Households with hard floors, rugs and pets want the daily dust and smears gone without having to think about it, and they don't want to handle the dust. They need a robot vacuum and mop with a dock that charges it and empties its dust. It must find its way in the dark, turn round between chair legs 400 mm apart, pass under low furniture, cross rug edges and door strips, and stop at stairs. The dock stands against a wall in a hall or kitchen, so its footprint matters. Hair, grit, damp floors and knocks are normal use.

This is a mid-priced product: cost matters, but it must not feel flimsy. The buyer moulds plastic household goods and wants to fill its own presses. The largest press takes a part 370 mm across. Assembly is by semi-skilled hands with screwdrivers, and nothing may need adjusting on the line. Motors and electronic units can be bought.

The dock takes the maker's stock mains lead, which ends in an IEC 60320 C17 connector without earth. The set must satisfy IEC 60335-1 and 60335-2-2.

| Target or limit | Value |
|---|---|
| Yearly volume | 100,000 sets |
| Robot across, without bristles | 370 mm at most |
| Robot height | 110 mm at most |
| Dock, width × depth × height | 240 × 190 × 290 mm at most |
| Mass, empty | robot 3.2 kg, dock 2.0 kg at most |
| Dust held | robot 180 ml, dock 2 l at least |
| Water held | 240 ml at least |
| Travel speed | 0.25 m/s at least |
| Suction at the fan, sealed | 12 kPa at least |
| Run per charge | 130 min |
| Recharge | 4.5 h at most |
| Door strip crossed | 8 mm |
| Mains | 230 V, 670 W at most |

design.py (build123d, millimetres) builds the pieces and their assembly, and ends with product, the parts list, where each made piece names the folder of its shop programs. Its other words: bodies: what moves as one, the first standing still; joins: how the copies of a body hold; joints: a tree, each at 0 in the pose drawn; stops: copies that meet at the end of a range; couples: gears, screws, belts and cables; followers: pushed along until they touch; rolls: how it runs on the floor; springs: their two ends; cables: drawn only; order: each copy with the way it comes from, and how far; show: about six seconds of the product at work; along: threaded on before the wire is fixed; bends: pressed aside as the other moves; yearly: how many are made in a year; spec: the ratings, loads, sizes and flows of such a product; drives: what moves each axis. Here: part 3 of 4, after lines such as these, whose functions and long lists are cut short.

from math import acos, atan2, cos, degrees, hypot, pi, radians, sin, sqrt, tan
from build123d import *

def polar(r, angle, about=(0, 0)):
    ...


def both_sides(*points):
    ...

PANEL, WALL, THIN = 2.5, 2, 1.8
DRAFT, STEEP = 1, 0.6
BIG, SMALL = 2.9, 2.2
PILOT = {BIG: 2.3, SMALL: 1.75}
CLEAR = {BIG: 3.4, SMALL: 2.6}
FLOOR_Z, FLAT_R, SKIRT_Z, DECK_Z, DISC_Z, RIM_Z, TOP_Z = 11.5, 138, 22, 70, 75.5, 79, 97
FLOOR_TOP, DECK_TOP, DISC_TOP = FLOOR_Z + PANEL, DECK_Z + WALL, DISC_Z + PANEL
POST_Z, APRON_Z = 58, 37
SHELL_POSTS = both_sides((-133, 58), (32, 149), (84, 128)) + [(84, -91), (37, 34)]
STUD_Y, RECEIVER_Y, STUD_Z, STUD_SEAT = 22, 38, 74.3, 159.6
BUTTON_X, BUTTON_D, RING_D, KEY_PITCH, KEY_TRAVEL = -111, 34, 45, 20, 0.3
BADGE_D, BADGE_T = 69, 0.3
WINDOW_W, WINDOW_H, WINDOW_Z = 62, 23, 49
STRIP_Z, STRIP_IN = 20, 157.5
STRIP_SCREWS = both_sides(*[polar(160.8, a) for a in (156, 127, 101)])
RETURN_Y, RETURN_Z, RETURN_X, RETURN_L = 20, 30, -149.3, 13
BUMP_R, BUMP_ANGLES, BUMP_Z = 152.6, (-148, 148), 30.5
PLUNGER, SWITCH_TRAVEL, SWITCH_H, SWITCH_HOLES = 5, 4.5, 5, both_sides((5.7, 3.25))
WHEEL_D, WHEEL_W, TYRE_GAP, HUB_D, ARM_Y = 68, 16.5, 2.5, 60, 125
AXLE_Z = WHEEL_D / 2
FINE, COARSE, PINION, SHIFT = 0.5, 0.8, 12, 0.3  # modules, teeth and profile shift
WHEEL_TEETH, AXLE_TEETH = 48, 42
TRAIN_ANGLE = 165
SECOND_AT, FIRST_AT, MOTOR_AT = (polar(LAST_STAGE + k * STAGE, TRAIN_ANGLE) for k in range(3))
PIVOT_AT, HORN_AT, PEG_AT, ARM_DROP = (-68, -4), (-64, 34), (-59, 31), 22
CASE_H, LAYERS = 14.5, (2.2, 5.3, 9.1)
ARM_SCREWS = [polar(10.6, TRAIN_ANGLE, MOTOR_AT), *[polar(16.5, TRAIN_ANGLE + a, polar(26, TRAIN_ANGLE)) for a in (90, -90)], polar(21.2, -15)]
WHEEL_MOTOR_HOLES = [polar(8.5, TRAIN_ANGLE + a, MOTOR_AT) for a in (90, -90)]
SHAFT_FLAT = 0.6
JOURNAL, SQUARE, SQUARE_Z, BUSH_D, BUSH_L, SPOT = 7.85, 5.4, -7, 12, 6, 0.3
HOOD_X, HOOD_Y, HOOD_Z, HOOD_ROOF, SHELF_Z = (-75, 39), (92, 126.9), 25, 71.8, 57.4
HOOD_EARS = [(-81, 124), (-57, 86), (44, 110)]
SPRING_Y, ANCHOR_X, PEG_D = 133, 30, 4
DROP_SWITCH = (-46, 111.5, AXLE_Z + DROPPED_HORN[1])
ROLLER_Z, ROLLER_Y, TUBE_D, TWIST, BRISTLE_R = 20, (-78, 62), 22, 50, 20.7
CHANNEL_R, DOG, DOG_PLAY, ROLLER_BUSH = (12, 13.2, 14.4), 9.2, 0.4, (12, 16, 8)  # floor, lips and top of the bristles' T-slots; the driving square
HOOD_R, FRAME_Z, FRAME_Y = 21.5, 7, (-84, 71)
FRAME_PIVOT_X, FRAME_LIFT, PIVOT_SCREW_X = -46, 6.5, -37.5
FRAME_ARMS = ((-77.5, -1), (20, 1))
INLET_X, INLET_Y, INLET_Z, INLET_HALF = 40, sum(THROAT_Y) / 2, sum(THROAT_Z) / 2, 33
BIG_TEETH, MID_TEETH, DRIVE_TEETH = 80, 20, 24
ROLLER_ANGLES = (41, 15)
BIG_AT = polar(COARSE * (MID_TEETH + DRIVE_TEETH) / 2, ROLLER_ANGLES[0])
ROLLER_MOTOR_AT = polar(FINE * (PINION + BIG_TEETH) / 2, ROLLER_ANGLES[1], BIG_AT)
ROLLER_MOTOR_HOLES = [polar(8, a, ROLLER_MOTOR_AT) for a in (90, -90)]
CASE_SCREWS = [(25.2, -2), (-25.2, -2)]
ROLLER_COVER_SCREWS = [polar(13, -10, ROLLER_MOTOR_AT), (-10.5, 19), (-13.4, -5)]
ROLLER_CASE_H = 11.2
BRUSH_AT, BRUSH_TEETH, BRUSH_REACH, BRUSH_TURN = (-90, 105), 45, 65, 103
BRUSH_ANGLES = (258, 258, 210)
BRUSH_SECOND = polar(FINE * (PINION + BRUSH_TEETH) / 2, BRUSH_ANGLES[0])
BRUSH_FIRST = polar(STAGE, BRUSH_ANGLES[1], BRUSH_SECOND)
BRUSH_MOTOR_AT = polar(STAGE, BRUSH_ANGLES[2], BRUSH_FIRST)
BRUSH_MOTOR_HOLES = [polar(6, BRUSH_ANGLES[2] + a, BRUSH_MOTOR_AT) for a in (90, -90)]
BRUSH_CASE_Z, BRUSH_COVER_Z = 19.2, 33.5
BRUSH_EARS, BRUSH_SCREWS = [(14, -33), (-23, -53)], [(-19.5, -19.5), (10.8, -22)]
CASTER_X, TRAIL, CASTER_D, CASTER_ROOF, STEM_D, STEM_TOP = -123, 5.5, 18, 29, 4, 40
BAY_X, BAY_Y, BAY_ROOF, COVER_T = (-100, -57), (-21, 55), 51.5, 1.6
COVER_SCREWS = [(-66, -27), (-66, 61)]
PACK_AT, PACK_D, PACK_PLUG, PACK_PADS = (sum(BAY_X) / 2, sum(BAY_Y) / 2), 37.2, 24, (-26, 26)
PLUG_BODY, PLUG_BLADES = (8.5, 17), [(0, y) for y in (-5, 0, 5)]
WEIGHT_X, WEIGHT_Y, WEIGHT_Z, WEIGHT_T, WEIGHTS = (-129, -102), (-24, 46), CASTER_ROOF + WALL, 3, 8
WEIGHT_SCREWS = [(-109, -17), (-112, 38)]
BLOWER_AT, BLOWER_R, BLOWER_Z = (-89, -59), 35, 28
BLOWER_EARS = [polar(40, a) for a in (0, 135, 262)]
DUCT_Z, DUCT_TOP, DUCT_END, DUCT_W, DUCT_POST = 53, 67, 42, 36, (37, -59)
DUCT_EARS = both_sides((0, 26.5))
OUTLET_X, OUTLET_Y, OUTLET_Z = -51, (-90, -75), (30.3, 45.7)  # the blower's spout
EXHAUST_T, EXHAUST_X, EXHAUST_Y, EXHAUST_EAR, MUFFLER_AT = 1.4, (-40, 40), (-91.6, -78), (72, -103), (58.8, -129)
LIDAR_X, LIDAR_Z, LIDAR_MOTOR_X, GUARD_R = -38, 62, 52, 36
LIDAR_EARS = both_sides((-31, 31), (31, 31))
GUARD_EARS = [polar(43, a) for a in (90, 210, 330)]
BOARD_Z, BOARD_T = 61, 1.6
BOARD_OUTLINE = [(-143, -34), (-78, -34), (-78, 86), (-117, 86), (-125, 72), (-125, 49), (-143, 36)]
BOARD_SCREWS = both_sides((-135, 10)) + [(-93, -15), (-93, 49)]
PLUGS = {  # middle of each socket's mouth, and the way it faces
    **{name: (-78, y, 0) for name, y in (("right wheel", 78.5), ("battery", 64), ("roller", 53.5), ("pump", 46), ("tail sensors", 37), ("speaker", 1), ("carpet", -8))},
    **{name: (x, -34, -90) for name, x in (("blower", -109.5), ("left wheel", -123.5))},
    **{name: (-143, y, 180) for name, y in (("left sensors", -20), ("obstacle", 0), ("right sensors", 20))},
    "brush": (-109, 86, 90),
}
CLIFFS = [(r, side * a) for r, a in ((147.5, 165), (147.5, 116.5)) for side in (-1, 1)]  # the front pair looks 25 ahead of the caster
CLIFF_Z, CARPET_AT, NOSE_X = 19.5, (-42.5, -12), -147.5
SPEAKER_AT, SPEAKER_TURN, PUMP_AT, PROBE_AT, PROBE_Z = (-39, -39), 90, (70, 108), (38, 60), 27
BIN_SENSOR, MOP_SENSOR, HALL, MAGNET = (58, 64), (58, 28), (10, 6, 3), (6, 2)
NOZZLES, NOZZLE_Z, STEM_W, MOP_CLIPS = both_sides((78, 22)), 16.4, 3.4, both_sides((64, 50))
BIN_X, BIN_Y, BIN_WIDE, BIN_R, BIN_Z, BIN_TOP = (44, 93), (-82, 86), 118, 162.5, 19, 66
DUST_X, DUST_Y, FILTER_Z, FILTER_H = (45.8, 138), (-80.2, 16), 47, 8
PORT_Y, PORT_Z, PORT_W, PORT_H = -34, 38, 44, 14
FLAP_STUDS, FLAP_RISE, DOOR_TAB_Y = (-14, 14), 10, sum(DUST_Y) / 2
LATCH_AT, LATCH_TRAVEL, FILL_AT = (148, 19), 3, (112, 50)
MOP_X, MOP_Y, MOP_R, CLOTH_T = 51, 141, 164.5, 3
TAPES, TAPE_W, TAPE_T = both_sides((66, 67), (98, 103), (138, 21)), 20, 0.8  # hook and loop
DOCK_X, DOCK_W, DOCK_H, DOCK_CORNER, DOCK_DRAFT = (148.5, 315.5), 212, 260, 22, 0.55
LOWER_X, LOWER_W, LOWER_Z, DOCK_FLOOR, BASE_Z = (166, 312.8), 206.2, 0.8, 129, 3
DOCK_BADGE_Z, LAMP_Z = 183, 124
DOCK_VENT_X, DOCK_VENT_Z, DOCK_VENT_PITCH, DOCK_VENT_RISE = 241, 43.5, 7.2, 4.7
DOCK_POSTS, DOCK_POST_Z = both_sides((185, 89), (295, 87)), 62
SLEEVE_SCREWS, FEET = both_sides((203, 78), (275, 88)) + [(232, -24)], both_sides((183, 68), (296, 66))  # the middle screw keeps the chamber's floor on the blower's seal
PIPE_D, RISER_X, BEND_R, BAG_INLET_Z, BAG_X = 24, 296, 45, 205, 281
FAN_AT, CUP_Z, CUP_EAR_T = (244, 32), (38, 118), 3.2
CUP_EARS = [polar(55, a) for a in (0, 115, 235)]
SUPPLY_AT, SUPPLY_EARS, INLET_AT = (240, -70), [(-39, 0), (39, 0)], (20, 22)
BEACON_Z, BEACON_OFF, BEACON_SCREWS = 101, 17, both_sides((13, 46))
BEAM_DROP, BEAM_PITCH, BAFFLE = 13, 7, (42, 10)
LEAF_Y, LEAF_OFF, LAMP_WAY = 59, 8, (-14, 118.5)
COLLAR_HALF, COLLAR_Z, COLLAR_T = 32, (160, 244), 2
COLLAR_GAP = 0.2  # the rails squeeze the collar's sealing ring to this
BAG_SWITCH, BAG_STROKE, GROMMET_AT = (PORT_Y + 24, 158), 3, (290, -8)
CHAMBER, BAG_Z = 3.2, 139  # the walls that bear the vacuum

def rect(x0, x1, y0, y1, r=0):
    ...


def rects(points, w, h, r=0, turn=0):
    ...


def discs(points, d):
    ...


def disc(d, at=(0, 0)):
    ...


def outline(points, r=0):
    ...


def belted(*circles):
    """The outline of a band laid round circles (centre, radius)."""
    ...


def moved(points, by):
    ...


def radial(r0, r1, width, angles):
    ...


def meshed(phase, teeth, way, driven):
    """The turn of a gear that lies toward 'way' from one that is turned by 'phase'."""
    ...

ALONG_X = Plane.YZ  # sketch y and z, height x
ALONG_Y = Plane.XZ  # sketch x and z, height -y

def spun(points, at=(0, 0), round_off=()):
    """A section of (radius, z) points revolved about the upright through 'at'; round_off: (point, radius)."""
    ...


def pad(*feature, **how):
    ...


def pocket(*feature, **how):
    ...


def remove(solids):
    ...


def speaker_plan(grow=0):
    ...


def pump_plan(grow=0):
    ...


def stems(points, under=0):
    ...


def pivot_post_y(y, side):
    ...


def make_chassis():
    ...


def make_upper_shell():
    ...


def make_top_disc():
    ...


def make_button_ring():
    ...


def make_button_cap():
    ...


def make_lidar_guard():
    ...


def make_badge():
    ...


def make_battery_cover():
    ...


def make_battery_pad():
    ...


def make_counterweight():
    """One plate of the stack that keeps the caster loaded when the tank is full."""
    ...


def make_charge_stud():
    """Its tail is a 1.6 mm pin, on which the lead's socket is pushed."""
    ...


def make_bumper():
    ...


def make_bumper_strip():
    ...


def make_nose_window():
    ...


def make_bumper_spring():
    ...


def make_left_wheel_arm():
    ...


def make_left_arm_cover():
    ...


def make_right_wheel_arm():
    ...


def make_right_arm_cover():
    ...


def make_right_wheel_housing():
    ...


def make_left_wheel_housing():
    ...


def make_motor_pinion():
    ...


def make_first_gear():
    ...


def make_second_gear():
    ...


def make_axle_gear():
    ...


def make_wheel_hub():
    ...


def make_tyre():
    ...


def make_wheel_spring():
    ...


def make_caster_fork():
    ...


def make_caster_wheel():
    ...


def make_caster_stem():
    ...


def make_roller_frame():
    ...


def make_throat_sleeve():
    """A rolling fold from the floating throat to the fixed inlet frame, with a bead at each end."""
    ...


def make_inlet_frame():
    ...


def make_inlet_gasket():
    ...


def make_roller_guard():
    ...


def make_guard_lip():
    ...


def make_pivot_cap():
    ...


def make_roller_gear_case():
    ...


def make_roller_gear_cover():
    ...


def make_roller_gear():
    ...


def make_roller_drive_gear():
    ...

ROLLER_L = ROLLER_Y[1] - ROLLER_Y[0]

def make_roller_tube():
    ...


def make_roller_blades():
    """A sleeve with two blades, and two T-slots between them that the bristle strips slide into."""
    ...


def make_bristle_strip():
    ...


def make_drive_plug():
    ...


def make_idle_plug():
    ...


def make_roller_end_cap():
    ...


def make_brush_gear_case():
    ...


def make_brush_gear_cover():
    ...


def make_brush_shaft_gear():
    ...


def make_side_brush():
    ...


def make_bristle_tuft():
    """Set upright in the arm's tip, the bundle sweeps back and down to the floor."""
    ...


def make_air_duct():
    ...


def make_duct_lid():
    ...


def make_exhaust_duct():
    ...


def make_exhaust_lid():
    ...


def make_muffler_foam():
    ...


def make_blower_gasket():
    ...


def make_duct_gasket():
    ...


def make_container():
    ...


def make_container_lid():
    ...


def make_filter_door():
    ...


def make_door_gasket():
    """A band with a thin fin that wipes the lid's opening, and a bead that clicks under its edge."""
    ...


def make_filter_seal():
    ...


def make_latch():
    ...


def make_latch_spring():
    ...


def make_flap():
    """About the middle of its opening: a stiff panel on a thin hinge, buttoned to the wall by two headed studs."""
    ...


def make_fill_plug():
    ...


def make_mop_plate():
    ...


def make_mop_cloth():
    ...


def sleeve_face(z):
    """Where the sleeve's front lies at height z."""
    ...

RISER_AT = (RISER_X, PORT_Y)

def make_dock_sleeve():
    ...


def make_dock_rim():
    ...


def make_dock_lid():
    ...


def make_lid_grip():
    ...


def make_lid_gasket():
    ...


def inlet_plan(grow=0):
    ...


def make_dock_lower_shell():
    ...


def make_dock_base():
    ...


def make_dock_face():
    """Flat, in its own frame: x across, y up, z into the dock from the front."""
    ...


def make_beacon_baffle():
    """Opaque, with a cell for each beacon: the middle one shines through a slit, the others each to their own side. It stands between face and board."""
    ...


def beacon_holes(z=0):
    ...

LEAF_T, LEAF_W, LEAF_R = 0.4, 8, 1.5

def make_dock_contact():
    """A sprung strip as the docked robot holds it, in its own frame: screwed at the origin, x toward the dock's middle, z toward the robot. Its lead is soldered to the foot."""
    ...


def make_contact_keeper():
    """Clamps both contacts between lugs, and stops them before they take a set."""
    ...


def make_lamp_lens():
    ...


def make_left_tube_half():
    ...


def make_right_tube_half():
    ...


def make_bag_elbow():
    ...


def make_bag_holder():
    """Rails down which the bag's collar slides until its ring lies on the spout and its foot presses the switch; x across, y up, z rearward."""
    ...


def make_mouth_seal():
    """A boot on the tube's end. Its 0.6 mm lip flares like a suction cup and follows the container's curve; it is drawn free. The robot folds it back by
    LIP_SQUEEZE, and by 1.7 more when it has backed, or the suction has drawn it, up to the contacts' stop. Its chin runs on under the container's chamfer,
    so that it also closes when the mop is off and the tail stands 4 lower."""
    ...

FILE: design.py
def make_blower_cup():
    z0, z1 = CUP_Z
    with BuildPart() as cup:
        add(spun([(0, z0), (36, z0), (38, 84), (48, 92), (48.5, z1), (46.7, z1), (46.2, 92.9), (36.2, 84.9), (34.3, z0 + WALL), (18, z0 + WALL), (17.8, z0 + 11), (16.1, z0 + 11), (16, z0 + WALL), (0, z0 + WALL)]))
        pad([belted((ear, 4), ((ear[0] * 0.93, ear[1] * 0.93), 4.3)) for ear in CUP_EARS], z1, z1 - CUP_EAR_T, DRAFT)
        pocket(discs(CUP_EARS, CLEAR[BIG]), z1, z1 - CUP_EAR_T)
        pocket(discs([polar(26, a) for a in range(0, 360, 36)], 12), z0, z0 + WALL)
    return cup.part


def make_upper_blower_ring():
    deck = DOCK_FLOOR - WALL
    with BuildPart() as ring:
        bead = [(21, DOCK_FLOOR - 1), (22.6, DOCK_FLOOR + 0.7), (23.4, DOCK_FLOOR + 0.7), (25, DOCK_FLOOR - 1), (25, deck)]  # seals under the bag chamber
        add(spun([*bead, (47.05, deck), (47.05, deck - 8), (43.5, deck - 8), (43.5, deck - 4), (21, deck - 4)]))
    return ring.part


def make_lower_blower_ring():
    z = CUP_Z[0] + WALL
    with BuildPart() as ring:
        add(spun([(6, z), (16.05, z), (16.15, z + 10), (11.7, z + 10), (11.7, z + 4), (6, z + 4)]))
    return ring.part


def make_motor_filter():
    with BuildPart() as felt:
        pad(rects([(0, 0)], 60, 60, 4), 0, 3)
    return felt.part


def make_exhaust_foam():
    with BuildPart() as foam:
        pad(rects([(0, 0)], 90, 58, 3), 0, 8)
    return foam.part


# Boards
def make_main_board():
    with BuildPart() as board:
        pad(outline(BOARD_OUTLINE), 0, BOARD_T)
        pocket([discs(BOARD_SCREWS, CLEAR[SMALL]), disc(3, (PLUGS["battery"][0] - 5.15, PLUGS["battery"][1]))], 0, BOARD_T)
    return board.part


BEACON_SIZE = (102, 36)
DOCK_PLUGS = {"supply": (32, -18, -90), "contacts": (-32, -18, -90), "lamp": (51, 4.5, 0), "bag": (51, -4.5, 0)}


def make_dock_board():
    with BuildPart() as board:
        pad(rects([(0, 0)], *BEACON_SIZE), 0, BOARD_T)
        pocket(discs(beacon_holes(), CLEAR[SMALL]), 0, BOARD_T)
    return board.part


# Bought parts
def make_screw(d, length, head, high, point):
    with BuildPart() as screw:
        add(spun([(0, -length), (d * 0.1 if point > 1 else d * 0.38, -length), (d / 2, point - length), (d / 2, 0), (head / 2, 0), (head / 2, high * 0.55), (head * 0.32, high), (0, high)]))
        pocket(rects([(0, 0)], head * 0.5, 0.5) + rects([(0, 0)], 0.5, head * 0.5), high, high * 0.45)
    return screw.part


def make_pin(d, length, knurl=0):
    with BuildPart() as pin:
        pad(disc(d), 0, length)
        chamfer(pin.edges().filter_by(GeomType.CIRCLE), d / 10)
        if knurl:
            pocket(radial(d / 2 - 0.1, d, 0.2, range(0, 360, 30)), 0, knurl)
    return pin.part


def make_push_on_washer():
    with BuildPart() as washer:
        add(spun([(4.5, 0), (4.5, 0.2), (3.1, 0.2), (1.89, 0.9), (1.89, 0.7), (3, 0)]))
        pocket(radial(1, 3, 0.5, range(0, 360, 90)), 0, 1)
    return washer.part


def make_bush(bore=8, d=BUSH_D, length=BUSH_L):
    with BuildPart() as bush:
        pad(disc(d) - disc(bore), 0, length)
        chamfer(bush.edges().filter_by(GeomType.CIRCLE), 0.3)
    return bush.part


def make_stud_socket():
    with BuildPart() as socket:
        pad(disc(2.2), 0, 8)
        pocket(disc(1.59), 8, 3.5)
        pocket(rect(-2, 2, -0.15, 0.15), 8, 4)
    return socket.part


def make_hall_switch():
    with BuildPart() as switch:
        pad(rects([(0, 0)], *HALL[:2], 0.5), 0, HALL[2])
    return switch.part


def make_magnet():
    with BuildPart() as magnet:
        pad(disc(MAGNET[0]), 0, MAGNET[1])
    return magnet.part


def make_tape():
    with BuildPart() as tape:
        pad(rects([(0, 0)], TAPE_W, TAPE_W, 1), 0, TAPE_T)
    return tape.part

def make_grommet():
    with BuildPart() as grommet:
        add(spun([(1, -2), (3.4, -2), (4.9, 0), (4.4, 0), (4.4, CHAMBER), (5.5, CHAMBER), (5.5, CHAMBER + 1.5), (1, CHAMBER + 1.5)]))
    return grommet.part


def make_motor_can(d, length, pitch=0, thread=0, encoder=False):
    """Front face at z = 0, shaft along z."""
    r, gap = d / 2, d * 0.36
    with BuildPart() as can:
        add(spun([(1.03, 1.5), (3, 1.5), (3, 0), (r, 0), (r, -length), (1.03, -length), (1.03, 2 - length), (gap, 2 - length), (gap, -3), (1.03, -3)], round_off=[((r, 0), 0.8)]))
        if thread:
            pocket(discs(both_sides((0, pitch / 2)), thread), 0, -3)
        if encoder:
            pad(disc(d - 2) - disc(4), -length, -length - 1)
            pad(rects([(0, r - 3.5)], 9, 3), -length - 1, -length - 4)
        else:
            pad(rects(both_sides((0, r - 3)), 2.8, 0.6), -length, -length - 1.5)
    return can.part


def make_motor_rotor(d, length, shaft, encoder=False):
    with BuildPart() as rotor:
        pad(disc(2), shaft, -length - (4 if encoder else 0))
        pocket(rect(SHAFT_FLAT, 2, -2, 2), shaft, shaft - 3.4)
        pad(disc(d * 0.72 - 0.8), -3.2, 2.2 - length)
        if encoder:
            pad(disc(12), -length - 1.5, -length - 4)
    return rotor.part


def make_switch():
    """Its front at the origin, the plunger toward -x."""
    with BuildPart() as switch:
        pad(rect(0, 8.4, -6.5, 6.5), -SWITCH_H / 2, SWITCH_H / 2)
        pocket(discs(SWITCH_HOLES, 2.4), -SWITCH_H, SWITCH_H)
        pocket(disc(2.1), 0, 1, plane=ALONG_X)
        pocket(disc(2.9), 1, 3 + SWITCH_TRAVEL, plane=ALONG_X)
    return switch.part


def make_switch_plunger():
    with BuildPart() as plunger:
        pad(disc(2), -PLUNGER, 1, plane=ALONG_X)
        pad(disc(2.8), 1, 3, plane=ALONG_X)
    return plunger.part


def make_key_switch():
    with BuildPart() as switch:
        pad(rects([(0, 0)], 6, 6), 0, 3.5)
        pocket(disc(3.6), 3.5, 2 - KEY_TRAVEL)
    return switch.part


def make_key_plunger():
    with BuildPart() as plunger:
        pad(disc(3.5), 2, 5)
    return plunger.part


def make_drop_sensor():
    with BuildPart() as sensor:
        pad(rects([(0, 0)], 7, 16, 1.2), 5, 0, STEEP)
        pad(rects([(0, 0)], 4.5, 13, 1.1), 0, -3.5)
    return sensor.part


def make_carpet_sensor():
    with BuildPart() as sensor:
        pad(disc(14), 25, FLOOR_TOP, STEEP)
        pad(disc(10.6), FLOOR_TOP, FLOOR_Z)
    return sensor.part


def make_nose_sensor():
    with BuildPart() as sensor:
        pad(rects([(0, 0)], 4.8, 20, 0.8), 25, 18.5, STEEP)
        pad(rects([(0, 0)], 4.8, 20, 0.8), 25, WINDOW_Z)
        pad(rects([(0, WINDOW_Z)], 44, 14, 3), -3, 3.5, plane=ALONG_X)
        pocket(discs([(y, WINDOW_Z) for y in (-15, 0, 15)], 7), -3, -2, plane=ALONG_X)
    return sensor.part


def make_dock_receiver():
    with BuildPart() as receiver:
        pad(disc(3), 0, -8)
    return receiver.part


def make_speaker():
    with BuildPart() as speaker:
        pad(speaker_plan(), 25, FLOOR_TOP, STEEP)
        pad(speaker_plan(), 25, 51)
        pocket(disc(23, (0, 38)), 4.5, 3.5, plane=ALONG_Y)
    return speaker.part


def make_pump():
    with BuildPart() as pump:
        pad(pump_plan(), 25, FLOOR_TOP, STEEP)
        pad(rect(-17, -1, -8, 8, 2), 25, 34)
        pad(disc(12, (0, 27)), -1, 16, plane=ALONG_X)
        pad(discs(both_sides((-10, 4)), 2), 34, 39)
    return pump.part


def make_water_probe():
    with BuildPart() as probe:
        pad(stems([(0, 0)]), -10, 2.5)
        pad(rects([(0, 0)], 5, 5, 1), -4, 2.5)
        add([Rot(0, 90, 0) * spun([(0, 0), (1.5, 0), (1.5, 12), (0.8, 14), (0, 14)]), barb(1)])
        pocket(disc(1.1), -0.6, 14, plane=ALONG_X)
        pocket(disc(1.1), 0.6, -7, plane=ALONG_Y)
    return probe.part


def make_water_valve():
    with BuildPart() as valve:
        add(spun([(2.2, -1), (4.8, -1), (4.8, 0), (3.7, 0), (3.7, 1.8), (4.1, 1.8), (3.4, 3.4), (1.8, 5.5), (1.3, 5.5), (1.3, 4), (2.2, 2.5)]))
    return valve.part


def barb(way, at_z=0):
    """A hose barb from an upright axis, along y."""
    return Location((0, 0, at_z), (-90 * way, 0, 0)) * spun([(0, 0), (0.9, 0), (0.9, 4.5), (1.15, 4.5), (0.8, 7), (0, 7)])


def make_nozzle(*ways):
    with BuildPart() as nozzle:
        pad(stems([(0, 0)]), FLOOR_Z - 2 - NOZZLE_Z, 0)
        pad(rects([(0, 0)], 5, 5, 1), FLOOR_TOP - NOZZLE_Z, 1.9)
        add([barb(way) for way in ways])
        pocket(disc(0.8), FLOOR_Z - 2 - NOZZLE_Z, 0)
        pocket(disc(1.1), -7, 7 if -1 in ways else 0.6, plane=ALONG_Y)
    return nozzle.part


def make_battery_plug():
    """Its flange's face at z = 0; two barbs hold it in the bay's roof, whose hole passes the plug at its lead's other end."""
    w, length = PLUG_BODY
    with BuildPart() as plug:
        pad(rects(PLUG_BLADES, 0.8, 3.4), -4, -1)
        pad(rects([(0, 0)], w, length + 3, 1), -1, 0)
        pad(rects([(0, 0)], w, length, 1), 0, 5.5)
        pad([outline([(side * (length / 2 - 0.1), THIN + 0.05), (side * (length / 2 + 0.6), THIN + 0.05), (side * (length / 2 - 0.1), 5)]) for side in (-1, 1)], -1.5, 1.5, plane=ALONG_X)
    return plug.part


def make_battery():
    with BuildPart() as pack:
        pad(rects([(0, -PACK_D / 2)], 37.6, PACK_D, 9.2), -35, 35, plane=ALONG_Y)  # four 18650 cells, two by two
        pocket(rects([(0, PACK_PLUG)], PLUG_BODY[0] + 0.6, PLUG_BODY[1] + 4, 1), 0, -1.2)
        pocket(rects(moved(PLUG_BLADES, (0, PACK_PLUG)), 1.1, 4), 0, -4.2)  # the contacts lie in line, in the valley between the upper cells
    return pack.part


def make_blower():
    r, z = BLOWER_R, BLOWER_Z
    spout = lambda wall: rect(0, OUTLET_X - BLOWER_AT[0], OUTLET_Y[0] + wall - BLOWER_AT[1], OUTLET_Y[1] - wall - BLOWER_AT[1])
    with BuildPart() as blower:
        add(spun([(0, 19), (19, 19), (20, z + 2), (r, z + 2), (r, 47), (20.5, 48), (20.5, 51), (0, 51)], round_off=[((r, 47), 3)]))
        pad(spout(0), *OUTLET_Z)
        pad([belted((ear, 4), ((ear[0] * 0.7, ear[1] * 0.7), 5)) for ear in BLOWER_EARS], z, z + 2.5)
        pad(discs(DUCT_EARS, 6), 44, DUCT_Z)
        remove(spun([(0, 21), (2.05, 21), (2.05, z + 3.5), (r - 1.5, z + 3.5), (r - 1.5, 44.5), (14, 46.5), (14, 51), (0, 51)]))
        pocket(spout(1.2), z + 3.5, 44.5)
        pocket(discs(BLOWER_EARS, CLEAR[BIG]), z, z + 3)
        pocket(discs(DUCT_EARS, PILOT[SMALL]), DUCT_Z, 47.2)
    return blower.part


def make_impeller(r, z0, z1, eye, shaft_z, armature=None):
    with BuildPart() as impeller:
        pad(disc(2 * r), z0, z0 + 1)
        pad(disc(2 * r) - disc(2 * eye), z1 - 1, z1)
        with BuildSketch() as blade:
            with BuildLine():
                ThreePointArc(polar(eye, 0), polar((eye + r) / 2, -28), polar(r - 0.5, -48))
            trace(line_width=0.8)
        pad([Rot(0, 0, a) * blade.sketch for a in range(0, 360, 40)], z0 + 1, z1 - 1)
        pad(disc(4), z0, shaft_z)
        if armature:
            pad(disc(armature[0]), *armature[1:])
    return impeller.part


def make_lidar_base():
    with BuildPart() as base:
        pad(belted(((0, 0), 35), ((LIDAR_MOTOR_X, 0), 14)), LIDAR_Z - WALL, LIDAR_Z)
        pad([belted((ear, 4), ((ear[0] * 0.6, ear[1] * 0.6), 7)) for ear in LIDAR_EARS], LIDAR_Z - WALL, LIDAR_Z)
        pad(disc(58), LIDAR_Z - WALL, 55)
        add(spun([(0, LIDAR_Z), (12.5, LIDAR_Z), (12.5, 69), (15, 69), (15, 71), (0, 71)]))
        pocket([discs(LIDAR_EARS, CLEAR[BIG]), disc(6, (LIDAR_MOTOR_X, 0))], LIDAR_Z - WALL, LIDAR_Z)
        pad(disc(24.4, (LIDAR_MOTOR_X, 0)), LIDAR_Z - WALL, 52)
        pocket(disc(2.1, (LIDAR_MOTOR_X, 0)), LIDAR_Z, 53)
        pocket(disc(17, (LIDAR_MOTOR_X, 0)), 58.5, 53)
    return base.part


BELT_Z, LIDAR_PULLEYS = 65, (26, 4.6)


def make_lidar_rotor():
    r = LIDAR_PULLEYS[0]
    with BuildPart() as rotor:
        add(spun([(12.6, 62.2), (r + 1, 62.2), (r + 1, BELT_Z - 1), (r, BELT_Z - 1), (r, BELT_Z + 1), (r + 1, BELT_Z + 1), (r + 1, 73), (30, 74), (30, 92), (0, 92), (0, 71.2), (15.2, 71.2), (15.2, 68.8), (12.6, 68.8)], round_off=[((30, 92), 2)]))
        pocket([disc(6.5, (-11, 83.7)), disc(4.5, (11, 83.7))], 31, 23, plane=ALONG_Y)
    return rotor.part


def make_lidar_pulley():
    r = LIDAR_PULLEYS[1]
    with BuildPart() as pulley:
        add(spun([(0, 53.2), (8.1, 53.2), (8.1, 58.3), (1, 58.3), (1, 63), (r + 1, 63), (r + 1, BELT_Z - 1), (r, BELT_Z - 1), (r, BELT_Z + 1), (r + 1, BELT_Z + 1), (r + 1, 67), (0, 67)]))
    return pulley.part


def make_lidar_belt():
    wheels = lambda grow: belted(((0, 0), LIDAR_PULLEYS[0] + grow), ((LIDAR_MOTOR_X, 0), LIDAR_PULLEYS[1] + grow))
    with BuildPart() as belt:
        pad(wheels(1.5) - wheels(0), BELT_Z - 0.75, BELT_Z + 0.75)
    return belt.part


def make_filter():
    x0, x1 = DUST_X[0] + 6, DUST_X[1] - 6
    count = 20
    folds = [(x0 + (x1 - x0) * k / (2 * count), FILTER_Z + (0.6 if k % 2 else FILTER_H - 1.4)) for k in range(2 * count + 1)]
    with BuildPart() as pleats:
        pad(rect(DUST_X[0] + 1.1, DUST_X[1] - 2.1, DUST_Y[0] + 1.1, DUST_Y[1] - 1.1, 2.5), FILTER_Z, FILTER_Z + FILTER_H)
        pocket(rect(x0 + 0.2, x1 - 0.2, DUST_Y[0] + 5, DUST_Y[1] - 5), FILTER_Z + FILTER_H, FILTER_Z + 0.8)  # the mesh closes its underside
        top = FILTER_Z + FILTER_H
        pad(outline([(x1 - 0.2, top), (x1 + 1.2, top), (x1 + 1.2, top + 9.5), (x1 - 4, top + 9.5), (x1 - 4, top + 8.2), (x1 - 0.2, top + 8.2)]), -DOOR_TAB_Y - 12, 12 - DOOR_TAB_Y, plane=ALONG_Y)  # pull tab
        pad(outline(folds + [(x, z + 1) for x, z in folds[::-1]]), -DUST_Y[0] - 4, 4 - DUST_Y[1], plane=ALONG_Y)
    return pleats.part


def make_dock_blower():
    with BuildPart() as blower:
        add(spun([(0, 44), (12, 44), (12, 52), (26, 54), (26, 92), (44, 96), (44, 123), (16, 123), (16, 122), (43, 122), (43, 98), (13, 98), (13, 56), (2.05, 56), (2.05, 46), (0, 46)]))
        pocket(discs([polar(35, a) for a in range(0, 360, 45)], 11), 90, 99)
    return blower.part


def make_dust_bag():
    back, collar, inlet = BAG_X - 7, BAG_X - COLLAR_GAP - COLLAR_T, (PORT_Y, BAG_INLET_Z)
    size = lambda inset: rect(DOCK_X[0] + 6.5 + inset, back - inset, inset - 100, 100 - inset, 18 - inset)
    with BuildPart() as bag:
        pad(size(0), BAG_Z, 241.7)
        pocket(size(0.6), BAG_Z + 0.6, 241.1)
        pad(disc(46, inlet), back - 0.3, collar, plane=ALONG_X)
        pad(rect(PORT_Y - COLLAR_HALF, PORT_Y + COLLAR_HALF, *COLLAR_Z, 4), collar, collar + COLLAR_T, plane=ALONG_X)
        pad(rect(PORT_Y - 28, PORT_Y + 28, COLLAR_Z[0], COLLAR_Z[0] + WALL), collar - 1.6, collar, plane=ALONG_X)  # foot
        pad(disc(PIPE_D + 6, inlet), collar, BAG_X + 0.2, plane=ALONG_X)  # sealing ring
        pocket(disc(PIPE_D - 2.5, inlet), back - 1, BAG_X + 1, plane=ALONG_X)
        pocket(disc(44.8, inlet), back - 1, collar, plane=ALONG_X)
    return bag.part


def make_power_supply():
    with BuildPart() as supply:
        pad(rects([(0, 0)], 68, 36, 2), 0, 24)
        pad(belted(*[(ear, 5) for ear in SUPPLY_EARS]), 0, WALL)
        pocket(discs(SUPPLY_EARS, CLEAR[BIG]), 0, WALL)
    return supply.part


def make_mains_inlet():
    x = LOWER_X[1] - 0.08
    well = outline(moved([(-12.2, -8.2), (12.2, -8.2), (12.2, 3.5), (7.5, 8.2), (-7.5, 8.2), (-12.2, 3.5)], INLET_AT), 1.5)
    with BuildPart() as inlet:
        pad(inlet_plan(-0.1), x - 19, x, plane=ALONG_X)
        pad([outline(moved([(-2.3, side * 13.5), (-2.3, side * 14.4), (-7, side * 13.5)], (x, INLET_AT[0]))) for side in (-1, 1)], INLET_AT[1] - 4, INLET_AT[1] + 4)
        pad(inlet_plan(1.5), x, x + 1.5, plane=ALONG_X)
        pocket(well - rects(moved([(-7, -2), (7, -2)], INLET_AT), 2, 4), x + 1.5, x - 15.5, plane=ALONG_X)
    return inlet.part


def make_led():
    with BuildPart() as led:
        add(spun([(0, 0), (1.9, 0), (1.9, 1), (1.5, 1), (1.5, 5.16), (0, 5.16)], round_off=[((1.5, 5.16), 1.4)]))
        pad(rects([(0, 0)], 3, 0.5), 0, -4)
    return led.part


def make_foot():
    with BuildPart() as foot:
        pad(disc(10), 0, -3, 15)
    return foot.part


# Places
SIDES = (-1, 1)  # left, right
UP, DOWN = (0, 0, 0), (180, 0, 0)


def at(point, z, turn=UP):
    return Location((*point, z), turn)


def on_arm(side, point=(0, 0), z=0, turn=0, flip=False):
    """A place in a wheel arm's frame; the right side mirrors the left."""
    frame = Plane((0, side * ARM_Y, AXLE_Z), (1, 0, 0), (0, side, 0)).location
    return frame * Location((point[0], -side * point[1], z), (0, 0, -side * turn)) * Rot(180 * flip, 0, 0)


def on_case(point=(0, 0), z=0, turn=0, flip=False):
    frame = Plane((0, FRAME_Y[1], ROLLER_Z), (-1, 0, 0), (0, 1, 0)).location
    return frame * Location((*point, z), (0, 0, turn)) * Rot(180 * flip, 0, 0)


def on_brush(point=(0, 0), z=0, turn=0, flip=False):
    return Pos(*BRUSH_AT) * Location((*point, z), (0, 0, turn)) * Rot(180 * flip, 0, 0)


def on_face(point=(0, 0), z=0, turn=0, flip=False):
    frame = Plane((LOWER_X[0] - LOWER_Z * tan(radians(DOCK_DRAFT)), 0, 0), (0, 1, 0), (cos(radians(DOCK_DRAFT)), 0, -sin(radians(DOCK_DRAFT)))).location
    return frame * Location((*point, z), (0, 0, turn)) * Rot(180 * flip, 0, 0)


def facing(point, way, across=(0, 1, 0)):
    return Plane(point, across, way).location


def xyz(place):
    return [round(v, 3) for v in place.position]


X_FRAME = ALONG_X.location
SECOND_TURN = meshed(0, AXLE_TEETH, TRAIN_ANGLE, PINION)
FIRST_TURN = meshed(SECOND_TURN, WHEEL_TEETH, TRAIN_ANGLE, PINION)
PINION_TURN = meshed(FIRST_TURN, WHEEL_TEETH, TRAIN_ANGLE, PINION)
BIG_TURN = meshed(0, DRIVE_TEETH, ROLLER_ANGLES[0], MID_TEETH)
ROLLER_PINION_TURN = meshed(BIG_TURN, BIG_TEETH, ROLLER_ANGLES[1], PINION)
BRUSH_TURNS = [BRUSH_TURN + 120]
for teeth, way in zip((BRUSH_TEETH, WHEEL_TEETH, WHEEL_TEETH), BRUSH_ANGLES):
    BRUSH_TURNS.append(meshed(BRUSH_TURNS[-1], teeth, way, PINION))
WHEEL_MOTOR, ROLLER_MOTOR, BRUSH_MOTOR = (24.4, 25), (27.7, 38), (20.4, 22)
SPRING_ENDS = [[(x, side * SPRING_Y, AXLE_Z + PEG_AT[1]) for x in (PEG_AT[0] + PEG_D / 2, ANCHOR_X - PEG_D / 2)] for side in SIDES]
BUMP_SWITCHES = [Location((*polar(BUMP_R, a), BUMP_Z), (0, 0, a + 180)) for a in BUMP_ANGLES]
BAG_SWITCH_AT = facing((BAG_X - SWITCH_H / 2, *BAG_SWITCH), (-1, 0, 0), (0, 0, -1))
DROP_SWITCHES = [(DROP_SWITCH[0], side * DROP_SWITCH[1], DROP_SWITCH[2]) for side in SIDES]
KEYS = [(BUTTON_X + side * KEY_PITCH / 2, 0) for side in SIDES]
TUBE_FRAME = facing((0, PORT_Y, 0), (0, -1, 0), (1, 0, 0))
BOARD_TOP = BOARD_Z + BOARD_T

if __name__ == "__main__":
    big, small = make_screw(BIG, 9.5, 5.5, 2.4, 2.3), make_screw(SMALL, 6.5, 4.2, 1.8, 1.76)
    long_small, m25, m2 = make_screw(SMALL, 9.5, 4.2, 1.8, 1.76), make_screw(2.5, 4, 5, 2.1, 0.3), make_screw(2, 4, 4, 1.6, 0.24)
    gear_pin, roller_pin, pivot_pin, bush = make_pin(2, 16, 2), make_pin(3, 16, 4), make_pin(3, 40, 3.5), make_bush()
    pinion, first, second, axle, hub, tyre = make_motor_pinion(), make_first_gear(), make_second_gear(), make_axle_gear(), make_wheel_hub(), make_tyre()
    wheel_can, wheel_rotor = make_motor_can(*WHEEL_MOTOR, 17, 2.5, True), make_motor_rotor(*WHEEL_MOTOR, 5.2, True)
    wheel_spring, bumper_spring, switch, plunger = make_wheel_spring(), make_bumper_spring(), make_switch(), make_switch_plunger()
    key, key_plunger, badge, stud, receiver = make_key_switch(), make_key_plunger(), make_badge(), make_charge_stud(), make_dock_receiver()
    cliff, strip, tuft, cap, flap = make_drop_sensor(), make_bristle_strip(), make_bristle_tuft(), make_pivot_cap(), make_flap()
    leaf, foam, foot = make_dock_contact(), make_exhaust_foam(), make_foot()
    stud_socket, hall, magnet, tape = make_stud_socket(), make_hall_switch(), make_magnet(), make_tape()
    weight, long_big, axle_screw = make_counterweight(), make_screw(BIG, 32, 5.5, 2.4, 2.3), make_screw(BIG, 19, 5.5, 2.4, 2.3)
    here, lidar, blower, fan, caster = Location(), Pos(LIDAR_X, 0, 0), Pos(*BLOWER_AT), Pos(*FAN_AT), Pos(CASTER_X, 0, 0)
    roller = on_case(z=ROLLER_Y[0] - FRAME_Y[1], turn=90)
    assembly = Compound(children=[
        here * make_chassis(),  # Chassis-1
        here * make_upper_shell(),  # Upper shell-1
        *[at(p, POST_Z - WALL, DOWN) * big for p in SHELL_POSTS],  # Shell screw
        here * make_top_disc(),  # Top disc-1
        Pos(BUTTON_X, 0, DISC_Z) * make_button_ring(),  # Button ring-1
        Pos(BUTTON_X, 0, DISC_Z) * make_button_cap(),  # Button cap-1
        lidar * make_lidar_guard(),  # Lidar guard-1
        *[lidar * at(p, DECK_TOP + 1.6) * small for p in GUARD_EARS],  # Guard screw
        Pos(LIDAR_X, 0, TOP_Z - BADGE_T) * badge,  # Badge-1
        lidar * make_lidar_base(),  # Lidar base-1
        lidar * make_lidar_rotor(),  # Lidar rotor-1
        lidar * Pos(LIDAR_MOTOR_X, 0, 0) * make_lidar_pulley(),  # Lidar motor rotor-1
        lidar * make_lidar_belt(),  # Lidar belt-1
        *[lidar * at(p, LIDAR_Z - WALL, DOWN) * big for p in LIDAR_EARS],  # Lidar screw
        *[facing((STUD_SEAT, side * STUD_Y, STUD_Z), (1, 0, 0)) * stud for side in SIDES],  # Charge stud
        *[facing((STUD_SEAT - 18, side * STUD_Y, STUD_Z), (1, 0, 0)) * stud_socket for side in SIDES],  # Stud socket
        *[facing((156.6, side * RECEIVER_Y, STUD_Z), (1, 0, 0)) * receiver for side in SIDES],  # Dock receiver
        here * make_bumper(),  # Bumper-1
        here * make_nose_window(),  # Nose window-1
        here * make_bumper_strip(),  # Bumper strip-1
        *[at(p, STRIP_Z + 1.9, DOWN) * small for p in STRIP_SCREWS],  # Strip screw
        *[facing((RETURN_X, side * RETURN_Y, RETURN_Z), (1, 0, 0)) * bumper_spring for side in SIDES],  # Bumper spring
        *[place * switch for place in BUMP_SWITCHES],  # Bumper switch
        *[place * plunger for place in BUMP_SWITCHES],  # Bumper switch plunger
        *[place * at(hole, SWITCH_H / 2) * long_small for place in BUMP_SWITCHES for hole in SWITCH_HOLES],  # Bumper switch screw
        here * make_left_wheel_housing(),  # Left wheel housing-1
        here * make_right_wheel_housing(),  # Right wheel housing-1
        *[at((x, side * y), HOOD_Z + WALL) * big for side in SIDES for x, y in HOOD_EARS],  # Housing screw
        on_arm(-1) * make_left_wheel_arm(),  # Left wheel arm-1
        on_arm(1) * make_right_wheel_arm(),  # Right wheel arm-1
        on_arm(-1) * make_left_arm_cover(),  # Left arm cover-1
        on_arm(1) * make_right_arm_cover(),  # Right arm cover-1
        *[on_arm(side, p, CASE_H + 1.6) * small for side in SIDES for p in ARM_SCREWS],  # Arm screw
        *[on_arm(side, PIVOT_AT, 5.5, flip=True) * pivot_pin for side in SIDES],  # Pivot pin
        *[on_arm(side, MOTOR_AT, 0, TRAIN_ANGLE + 90 - 90 * side) * wheel_can for side in SIDES],  # Wheel motor
        *[on_arm(side, MOTOR_AT, 0, PINION_TURN) * wheel_rotor for side in SIDES],  # Wheel motor rotor
        *[on_arm(side, p, THIN - SPOT) * m25 for side in SIDES for p in WHEEL_MOTOR_HOLES],  # Motor screw
        *[on_arm(side, MOTOR_AT, 1.9, PINION_TURN) * pinion for side in SIDES],  # Motor pinion
        *[on_arm(side, FIRST_AT, LAYERS[0], FIRST_TURN) * first for side in SIDES],  # First gear
        *[on_arm(side, SECOND_AT, LAYERS[1], SECOND_TURN) * second for side in SIDES],  # Second gear
        *[on_arm(side) * axle for side in SIDES],  # Axle gear
        *[on_arm(side, p) * gear_pin for side in SIDES for p in (FIRST_AT, SECOND_AT)],  # Gear pin
        *[on_arm(side) * bush for side in SIDES],  # Bush
        *[on_arm(side) * hub for side in SIDES],  # Wheel hub
        *[on_arm(side) * tyre for side in SIDES],  # Tyre
        *[on_arm(side, z=-15, flip=True) * axle_screw for side in SIDES],  # Wheel screw
        *[facing(ends[0], (1, 0, 0)) * wheel_spring for ends in SPRING_ENDS],  # Wheel spring
        *[on_arm(side, PEG_AT, 12) * make_push_on_washer() for side in SIDES],  # Push-on washer
        *[Pos(p) * switch for p in DROP_SWITCHES],  # Wheel switch
        *[Pos(p) * plunger for p in DROP_SWITCHES],  # Wheel switch plunger
        *[Pos(p) * at(hole, -SWITCH_H / 2, DOWN) * long_small for p in DROP_SWITCHES for hole in SWITCH_HOLES],  # Wheel switch screw
        caster * make_caster_fork(),  # Caster fork-1
        caster * Pos(0, 0, STEM_TOP + 0.3) * make_caster_stem(),  # Caster stem-1
        caster * at((TRAIL, 0), CASTER_D / 2, (90, 0, 0)) * make_caster_wheel(),  # Caster wheel-1
        caster * at((TRAIL, 9), CASTER_D / 2, (90, 0, 0)) * make_pin(2, 18, 2.5),  # Caster pin-1
        here * make_roller_frame(),  # Roller frame-1
        X_FRAME * make_throat_sleeve(),  # Throat sleeve-1
        X_FRAME * make_inlet_frame(),  # Inlet frame-1
        Pos(INLET_X + WALL, 0, 0) * X_FRAME * make_inlet_gasket(),  # Inlet gasket-1
        here * make_roller_guard(),  # Roller guard-1
        here * make_guard_lip(),  # Guard lip-1
        *[at((PIVOT_SCREW_X, pivot_post_y(*arm)), ROLLER_Z + 2.7) * cap for arm in FRAME_ARMS],  # Pivot cap
        *[at((PIVOT_SCREW_X, pivot_post_y(*arm)), ROLLER_Z + 2.7 + WALL) * small for arm in FRAME_ARMS],  # Pivot cap screw
        on_case() * make_roller_gear_case(),  # Roller gear case-1
        on_case() * make_roller_gear_cover(),  # Roller gear cover-1
        *[on_case(p, THIN) * big for p in CASE_SCREWS],  # Gear case screw
        *[on_case(p, ROLLER_CASE_H + THIN) * small for p in ROLLER_COVER_SCREWS],  # Roller cover screw
        on_case(ROLLER_MOTOR_AT) * make_motor_can(*ROLLER_MOTOR, 16, 2.5),  # Roller motor-1
        on_case(ROLLER_MOTOR_AT, 0, ROLLER_PINION_TURN) * make_motor_rotor(*ROLLER_MOTOR, 10.7),  # Roller motor rotor-1
        *[on_case(p, THIN - SPOT) * m25 for p in ROLLER_MOTOR_HOLES],  # Motor screw
        on_case(ROLLER_MOTOR_AT, 7.4, ROLLER_PINION_TURN) * pinion,  # Motor pinion-3
        on_case(BIG_AT, 0, BIG_TURN) * make_roller_gear(),  # Roller gear-1
        on_case(BIG_AT, -3) * roller_pin,  # Roller gear pin-1
        on_case() * make_roller_drive_gear(),  # Roller drive gear-1
        on_case(z=THIN - ROLLER_BUSH[2]) * make_bush(*ROLLER_BUSH),  # Roller bush-1
        roller * make_roller_tube(),  # Roller tube-1
        roller * make_roller_blades(),  # Roller blades-1
        *[roller * Rot(0, 0, a) * strip for a in (0, 180)],  # Bristle strip
        roller * at((0, 0), ROLLER_L + 1.5, DOWN) * make_drive_plug(),  # Drive plug-1
        roller * Pos(0, 0, -1.5) * make_idle_plug(),  # Idle plug-1
        roller * at((0, 0), 8, DOWN) * roller_pin,  # Roller pin-1
        roller * at((0, 0), -1.8, DOWN) * make_roller_end_cap(),  # Roller end cap-1
        on_brush() * make_brush_gear_case(),  # Brush gear case-1
        on_brush() * make_brush_gear_cover(),  # Brush gear cover-1
        *[on_brush(p, BRUSH_COVER_Z + 1.7) * small for p in BRUSH_SCREWS],  # Brush cover screw
        *[on_brush(p, BRUSH_CASE_Z + 1.6) * small for p in BRUSH_EARS],  # Brush case screw
        on_brush(BRUSH_MOTOR_AT, BRUSH_COVER_Z + 1.7, BRUSH_ANGLES[2], True) * make_motor_can(*BRUSH_MOTOR, 12, 2),  # Brush motor-1
        on_brush(BRUSH_MOTOR_AT, BRUSH_COVER_Z + 1.7, BRUSH_TURNS[3], True) * make_motor_rotor(*BRUSH_MOTOR, 7.2),  # Brush motor rotor-1
        *[on_brush(p, BRUSH_COVER_Z, 0, True) * m2 for p in BRUSH_MOTOR_HOLES],  # Brush motor screw
        on_brush(BRUSH_MOTOR_AT, 28.1, BRUSH_TURNS[3]) * pinion,  # Motor pinion-4
        on_brush(BRUSH_FIRST, 31.1, BRUSH_TURNS[2], True) * first,  # First gear-3
        on_brush(BRUSH_SECOND, 27.7, BRUSH_TURNS[1], True) * first,  # First gear-4
        *[on_brush(p, BRUSH_CASE_Z - sunk) * gear_pin for p, sunk in ((BRUSH_FIRST, 0), (BRUSH_SECOND, 3))],  # Gear pin
        on_brush(turn=BRUSH_TURNS[0]) * make_brush_shaft_gear(),  # Brush shaft gear-1
        on_brush(turn=BRUSH_TURNS[0]) * make_side_brush(),  # Side brush-1
        *[on_brush(turn=BRUSH_TURN + a) * tuft for a in (0, 120, 240)],  # Bristle tuft
        on_brush(z=5, flip=True) * big,  # Side brush screw-1
        blower * make_blower(),  # Blower-1
        blower * make_impeller(28, 32.5, 43, 13, 21.2),  # Blower impeller-1
        *[blower * at(p, BLOWER_Z + 2.5) * big for p in BLOWER_EARS],  # Blower screw
        blower * Pos(0, 0, DUCT_Z - 2) * make_blower_gasket(),  # Blower gasket-1
        here * make_air_duct(),  # Air duct-1
        here * make_duct_lid(),  # Duct lid-1
        *[blower * at(p, DUCT_Z + 1.5) * small for p in DUCT_EARS],  # Duct screw
        at(DUCT_POST, DUCT_Z - 8 - WALL, DOWN) * big,  # Duct post screw-1
        Pos(DUCT_END - 0.1, 0, 0) * X_FRAME * make_duct_gasket(),  # Duct gasket-1
        here * make_exhaust_duct(),  # Exhaust duct-1
        here * make_exhaust_lid(),  # Exhaust lid-1
        at(MUFFLER_AT, DUCT_TOP - 15.2, (90, 0, 0)) * make_muffler_foam(),  # Muffler foam-1
        at(EXHAUST_EAR, DUCT_TOP) * big,  # Exhaust screw-1
        at(PACK_AT, BAY_ROOF) * make_battery(),  # Battery-1
        at(PACK_AT, BAY_ROOF) * Pos(0, PACK_PLUG) * make_battery_plug(),  # Battery plug-1
        *[at(PACK_AT, FLOOR_Z + COVER_T) * Pos(0, y) * make_battery_pad() for y in PACK_PADS],  # Battery pad
        Pos(0, 0, FLOOR_Z) * make_battery_cover(),  # Battery cover-1
        *[at(p, FLOOR_Z, DOWN) * small for p in COVER_SCREWS],  # Battery cover screw
        *[Pos(0, 0, WEIGHT_Z + k * WEIGHT_T) * weight for k in range(WEIGHTS)],  # Counterweight
        *[at(p, WEIGHT_Z + WEIGHTS * WEIGHT_T) * long_big for p in WEIGHT_SCREWS],  # Counterweight screw
        Pos(0, 0, BOARD_Z) * make_main_board(),  # Main board-1
        *[at(p, BOARD_TOP) * small for p in BOARD_SCREWS],  # Board screw
        *[at(p, BOARD_TOP) * key for p in KEYS],  # Key switch

        *[at(p, BOARD_TOP) * key_plunger for p in KEYS],  # Key switch plunger
        *[Rot(0, 0, a) * Pos(r, 0, CLIFF_Z) * cliff for r, a in CLIFFS],  # Drop sensor
        Pos(*CARPET_AT) * make_carpet_sensor(),  # Carpet sensor-1
        Pos(NOSE_X, 0, 0) * make_nose_sensor(),  # Obstacle sensor-1
        at(SPEAKER_AT, 0, (0, 0, SPEAKER_TURN)) * make_speaker(),  # Speaker-1
        Pos(*PUMP_AT) * make_pump(),  # Water pump-1
        at(PROBE_AT, PROBE_Z) * make_water_probe(),  # Water probe-1
        at(NOZZLES[0], NOZZLE_Z) * make_nozzle(1),  # Nozzle elbow-1
        at(NOZZLES[1], NOZZLE_Z) * make_nozzle(-1, 1),  # Nozzle tee-1
        *[at(p, FLOOR_TOP) * hall for p in (BIN_SENSOR, MOP_SENSOR)],  # Hall switch
        *[at(p, z) * magnet for p, z in ((BIN_SENSOR, BIN_Z + 0.2), (MOP_SENSOR, FLOOR_Z - 1 - MAGNET[1]))],  # Magnet
        here * make_container(),  # Container-1
        here * make_container_lid(),  # Container lid-1
        here * make_filter_door(),  # Filter door-1
        here * make_door_gasket(),  # Door gasket-1
        here * make_filter(),  # Filter-1
        Pos(0, 0, FILTER_Z + FILTER_H) * make_filter_seal(),  # Filter seal-1
        Pos(*LATCH_AT) * make_latch(),  # Latch-1
        at(LATCH_AT, 25) * make_latch_spring(),  # Latch spring-1
        facing((DUST_X[0] + 0.25, INLET_Y, INLET_Z), (1, 0, 0)) * flap,  # Flap-1
        facing((DUST_X[1] + 1.6, PORT_Y, PORT_Z), (1, 0, 0)) * flap,  # Flap-2
        at(FILL_AT, BIN_TOP + WALL) * make_fill_plug(),  # Fill plug-1
        facing((BIN_X[0] + 0.4, PROBE_AT[1], PROBE_Z), (1, 0, 0)) * make_water_valve(),  # Water valve-1
        here * make_mop_plate(),  # Mop plate-1
        here * make_mop_cloth(),  # Mop cloth-1
        *[at(p, CLOTH_T + TAPE_T) * tape for p in TAPES],  # Hook tape
        *[at(p, CLOTH_T) * tape for p in TAPES],  # Loop tape
        here * make_dock_lower_shell(),  # Dock lower shell-1
        here * make_dock_base(),  # Dock base-1
        *[at(p, DOCK_POST_Z - WALL, DOWN) * big for p in DOCK_POSTS],  # Dock base screw
        *[at(p, BASE_Z) * foot for p in FEET],  # Dock foot
        here * make_dock_sleeve(),  # Dock sleeve-1
        *[at(p, DOCK_FLOOR - WALL, DOWN) * big for p in SLEEVE_SCREWS],  # Sleeve screw
        here * make_dock_rim(),  # Dock rim-1
        here * make_dock_lid(),  # Dock lid-1
        here * make_lid_grip(),  # Lid grip-1
        here * make_lid_gasket(),  # Lid gasket-1
        at((sleeve_face(DOCK_BADGE_Z), 0), DOCK_BADGE_Z, (0, -90 - DOCK_DRAFT, 0)) * badge,  # Badge-2
        facing((sleeve_face(LAMP_Z) - 0.1, 0, LAMP_Z), (1, 0, 0)) * make_lamp_lens(),  # Lamp lens-1
        facing((sleeve_face(LAMP_Z) + 7.9, 0, LAMP_Z), (-1, 0, 0)) * make_led(),  # Lamp-1
        on_face() * make_dock_face(),  # Dock face-1
        on_face((0, BEACON_Z), BEACON_OFF + BOARD_T, 180, True) * make_dock_board(),  # Dock board-1
        *[on_face(p, BEACON_OFF + BOARD_T) * small for p in beacon_holes(BEACON_Z)],  # Dock board screw
        on_face((0, BEACON_Z - BEAM_DROP), WALL) * make_beacon_baffle(),  # Beacon baffle-1
        *[on_face((side * LEAF_Y, STUD_Z), LEAF_OFF + LEAF_T, 90 + 90 * side, True) * leaf for side in SIDES],  # Dock contact
        on_face((0, STUD_Z), LEAF_OFF + LEAF_T) * make_contact_keeper(),  # Contact keeper-1
        *[on_face((side * LEAF_Y, STUD_Z), LEAF_OFF + LEAF_T + THIN) * small for side in SIDES],  # Contact screw
        here * make_mouth_seal(),  # Mouth seal-1
        TUBE_FRAME * make_left_tube_half(),  # Left tube half-1
        TUBE_FRAME * make_right_tube_half(),  # Right tube half-1
        Pos(*RISER_AT) * make_bag_elbow(),  # Bag elbow-1
        X_FRAME * make_bag_holder(),  # Bag holder-1
        BAG_SWITCH_AT * switch,  # Bag switch-1
        BAG_SWITCH_AT * Pos(BAG_STROKE, 0, 0) * plunger,  # Bag switch plunger-1
        *[BAG_SWITCH_AT * at(hole, SWITCH_H / 2) * long_small for hole in SWITCH_HOLES],  # Bag switch screw
        at(GROMMET_AT, DOCK_FLOOR) * make_grommet(),  # Grommet-1
        here * make_dust_bag(),  # Dust bag-1
        at(FAN_AT, DOCK_FLOOR + CHAMBER) * make_motor_filter(),  # Motor filter-1
        fan * make_dock_blower(),  # Dock blower-1
        fan * make_impeller(38, 108, 120, 16, 46.2, (24, 60, 90)),  # Dock blower impeller-1
        fan * make_upper_blower_ring(),  # Upper blower ring-1
        fan * make_lower_blower_ring(),  # Lower blower ring-1
        fan * make_blower_cup(),  # Blower cup-1
        *[fan * at(p, CUP_Z[1] - CUP_EAR_T, DOWN) * big for p in CUP_EARS],  # Cup screw
        *[at((DOCK_VENT_X, side * (LOWER_W / 2 - WALL - 0.4)), DOCK_VENT_Z, (side * (90 + DOCK_DRAFT), 0, 0)) * foam for side in SIDES],  # Exhaust foam
        at(SUPPLY_AT, 13.5) * make_power_supply(),  # Power supply-1
        *[at(p, 13.5 + WALL) * big for p in moved(SUPPLY_EARS, SUPPLY_AT)],  # Supply screw
        here * make_mains_inlet(),  # Mains inlet-1
    ])


# The product
def copies(name, first, last=None):
    return [f"{name}-{k}" for k in (range(first, last + 1) if last else range(1, first + 1))]


def one(*names):
    return [f"{name}-1" for name in names]


def made(material, finish, *names, **more):
    return {name: {"folder": name.lower().replace(" ", "_"), "material": material, "finish": finish, **more} for name in names}


def standard(size, *names):
    return {name: {"bought": size} for name in names}


def unit(name, finish, grams, material="ABS", **more):
    return {"bought": name, "finish": finish, "grams": grams, "material": material, **more}


def face_threads(d, pitch, apart):
    return [{"male": False, "d": d, "pitch": pitch, "from": [0, side * apart / 2, 0], "to": [0, side * apart / 2, -3]} for side in SIDES]


def hinge(name, on, at, axis, **more):
    return {"name": name, "type": "hinge", "on": on, "moves": name, "at": list(at), "axis": list(axis), **more}


def slide(name, on, at, axis, travel, **more):
    return {"name": name, "type": "slide", "on": on, "moves": name, "at": list(at), "axis": list(axis), "range": [0, travel], **more}


def mesh(follower, its_gear, its_teeth, driver, gear_copy, teeth):
    return {"follows": follower, "drive": driver, "ratio": -teeth / its_teeth, "between": [its_gear, gear_copy]}


def drive(joint, fixed, moving, rated, peak, rpm):
    return {"joint": joint, "by": [fixed, moving], "rated": rated, "peak": peak, "speed": 6 * rpm, "brake": False}


def put(what, way=None, travel=30, **more):
    step = {"put": [what] if isinstance(what, str) else list(what), **more}
    return {**step, "from": list(way), "travel": travel} if way else step


def group(name, *steps):
    return {"group": name, "steps": list(steps)}


ABOVE, BELOW, AHEAD, BEHIND, LEFT, RIGHT = (0, 0, 1), (0, 0, -1), (-1, 0, 0), (1, 0, 0), (0, -1, 0), (0, 1, 0)
WHITE, GREY, DARK, BLACK, YELLOW = "#f4f4f2 plastic", "#8c8e90 plastic", "#34363a plastic", "black plastic", "#ffe600 plastic"
WHEEL_MOTOR_NAME = "brushed motor size 320, 14.4 V 2 W, with magnetic encoder"
ROLLER_MOTOR_NAME = "brushed motor size 385, 14.4 V 10 W"
BRUSH_MOTOR_NAME = "brushed motor size 260, 14.4 V 1 W"
BLOWER_NAME = "brushless blower motor 14.4 V 35 W, 15 kPa, with its driver"
DOCK_BLOWER_NAME = "vacuum blower motor 230 V 650 W, double insulated, with thermal cut-out"
LIDAR_NAME = "triangulating lidar 5 V 1.5 W, class 1, with motor and belt"
SWITCH_NAME = "plunger micro switch 30 V 0.1 A, 4.5 mm travel"
KEY_NAME = "tactile key switch 6 x 6 x 5, 12 V 50 mA"

pieces = {
    **made("ABS", WHITE, "Upper shell", "Top disc", "Button cap", "Bumper", "Bumper strip", "Mop plate", "Roller guard"),
    **made("ABS", WHITE, "Dock sleeve", "Dock rim", "Dock lid", "Lid grip"),
    **made("ABS V0", WHITE, "Dock lower shell", "Dock base", "Contact keeper"),
    **made("PC-ABS", WHITE, "Chassis", "Battery cover", "Lidar guard"),
    **made("ABS", YELLOW, "Button ring"),
    **made("PC", BLACK, "Nose window", "Dock face"),
    **made("PC", "#2a2ac8 plastic", "Lamp lens"),
    **made("ABS", BLACK, "Left wheel housing", "Right wheel housing", "Left wheel arm", "Right wheel arm", "Wheel hub"),
    **made("ABS", DARK, "Roller frame", "Roller gear case", "Roller gear cover", "Roller tube", "Drive plug", "Idle plug"),
    **made("ABS", DARK, "Inlet frame", "Air duct", "Duct lid", "Exhaust duct", "Exhaust lid", "Container", "Container lid", "Filter door"),
    **made("ABS", GREY, "Left tube half", "Right tube half", "Bag elbow", "Bag holder"),
    **made("ABS", BLACK, "Beacon baffle"),
    **made("PP V0", BLACK, "Blower cup"),
    **made("acetal (POM)", "white plastic", "First gear", "Axle gear", "Roller gear", "Pivot cap"),
    **made("acetal (POM)", DARK, "Latch", "Roller end cap", "Caster wheel", "Brush gear case", "Brush gear cover"),
    **made("PA6", "#e6dfc8 plastic", "Motor pinion", "Second gear", "Roller drive gear", "Brush shaft gear"),
    **made("PA6", BLACK, "Caster fork", "Left arm cover", "Right arm cover"),
    **made("PA6", GREY, "Side brush"),
    **made("TPE", "black rubber", "Tyre", "Guard lip"),
    **made("rubber NBR", "black rubber", "Roller blades", "Upper blower ring", "Lower blower ring"),
    **made("silicone", "dark grey rubber", "Throat sleeve", "Flap", "Fill plug", "Door gasket", "Lid gasket", "Mouth seal"),
    **made("foam", "black foam", "Blower gasket", "Duct gasket", "Inlet gasket", "Filter seal", "Battery pad", "Exhaust foam", "Muffler foam"),
    **made("felt", "white felt", "Motor filter"),
    **made("fabric", "#f3e679 fabric", "Mop cloth"),
    **made("aluminium 5052-H32", "brushed aluminium", "Badge"),
    **made("galvanised steel DX51D", "zinc steel", "Counterweight"),
    **made("brass C260", "nickel", "Charge stud"),
    **made("phosphor bronze", "nickel", "Dock contact", flexible=True),
    **made("cold-heading steel C10C", "zinc steel", "Caster stem"),
    **made("stainless steel 304", "stainless steel", "Wheel spring", "Bumper spring", "Latch spring"),
    **made("FR4", "green", "Main board", "Dock board"),
    **standard("TAPPING 2.9x9.5", "Shell screw", "Lidar screw", "Housing screw", "Exhaust screw", "Gear case screw", "Side brush screw", "Blower screw"),
    **standard("TAPPING 2.9x9.5", "Duct post screw", "Dock base screw", "Cup screw", "Supply screw", "Sleeve screw"),
    **standard("TAPPING 2.2x6.5", "Guard screw", "Strip screw", "Arm screw", "Pivot cap screw", "Roller cover screw", "Brush cover screw", "Brush case screw"),
    **standard("TAPPING 2.2x6.5", "Duct screw", "Battery cover screw", "Board screw", "Dock board screw", "Contact screw"),
    **standard("TAPPING 2.9x19", "Wheel screw"),
    **standard("TAPPING 2.9x32", "Counterweight screw"),
    **standard("TAPPING 2.2x9.5", "Bumper switch screw", "Wheel switch screw", "Bag switch screw"),
    **standard("ISO7045 M2.5x4", "Motor screw"),  # with a locking patch
    **standard("ISO7045 M2x4", "Brush motor screw"),  # with a locking patch
    **standard("FOOT 10x3", "Dock foot"),
    **standard("LED 3", "Lamp"),
    "Gear pin": unit("hardened steel pin 2 x 16, knurled at one end", "steel", 0.4, "stainless steel 420"),
    **{name: unit("hardened steel pin 3 x 16, knurled at one end", "steel", 0.9, "stainless steel 420") for name in ("Roller gear pin", "Roller pin")},
    "Caster pin": unit("hardened steel pin 2 x 18, knurled at one end", "steel", 0.4, "stainless steel 420"),
    "Pivot pin": unit("hardened steel pin 3 x 40, knurled at one end", "steel", 2.2, "stainless steel 420"),
    "Push-on washer": unit("push-on retaining washer 4 x 9", "blackened steel", 0.1, "spring steel"),
    "Bush": unit("sintered bronze bush 8 x 12 x 6", "bronze", 2.6, "sintered bronze"),
    "Roller bush": unit("sintered bronze bush 12 x 16 x 8", "bronze", 4.7, "sintered bronze"),
    "Wheel motor": unit(WHEEL_MOTOR_NAME, "zinc steel", 30, "steel DC01", threads=face_threads(2.5, 0.45, 17)),
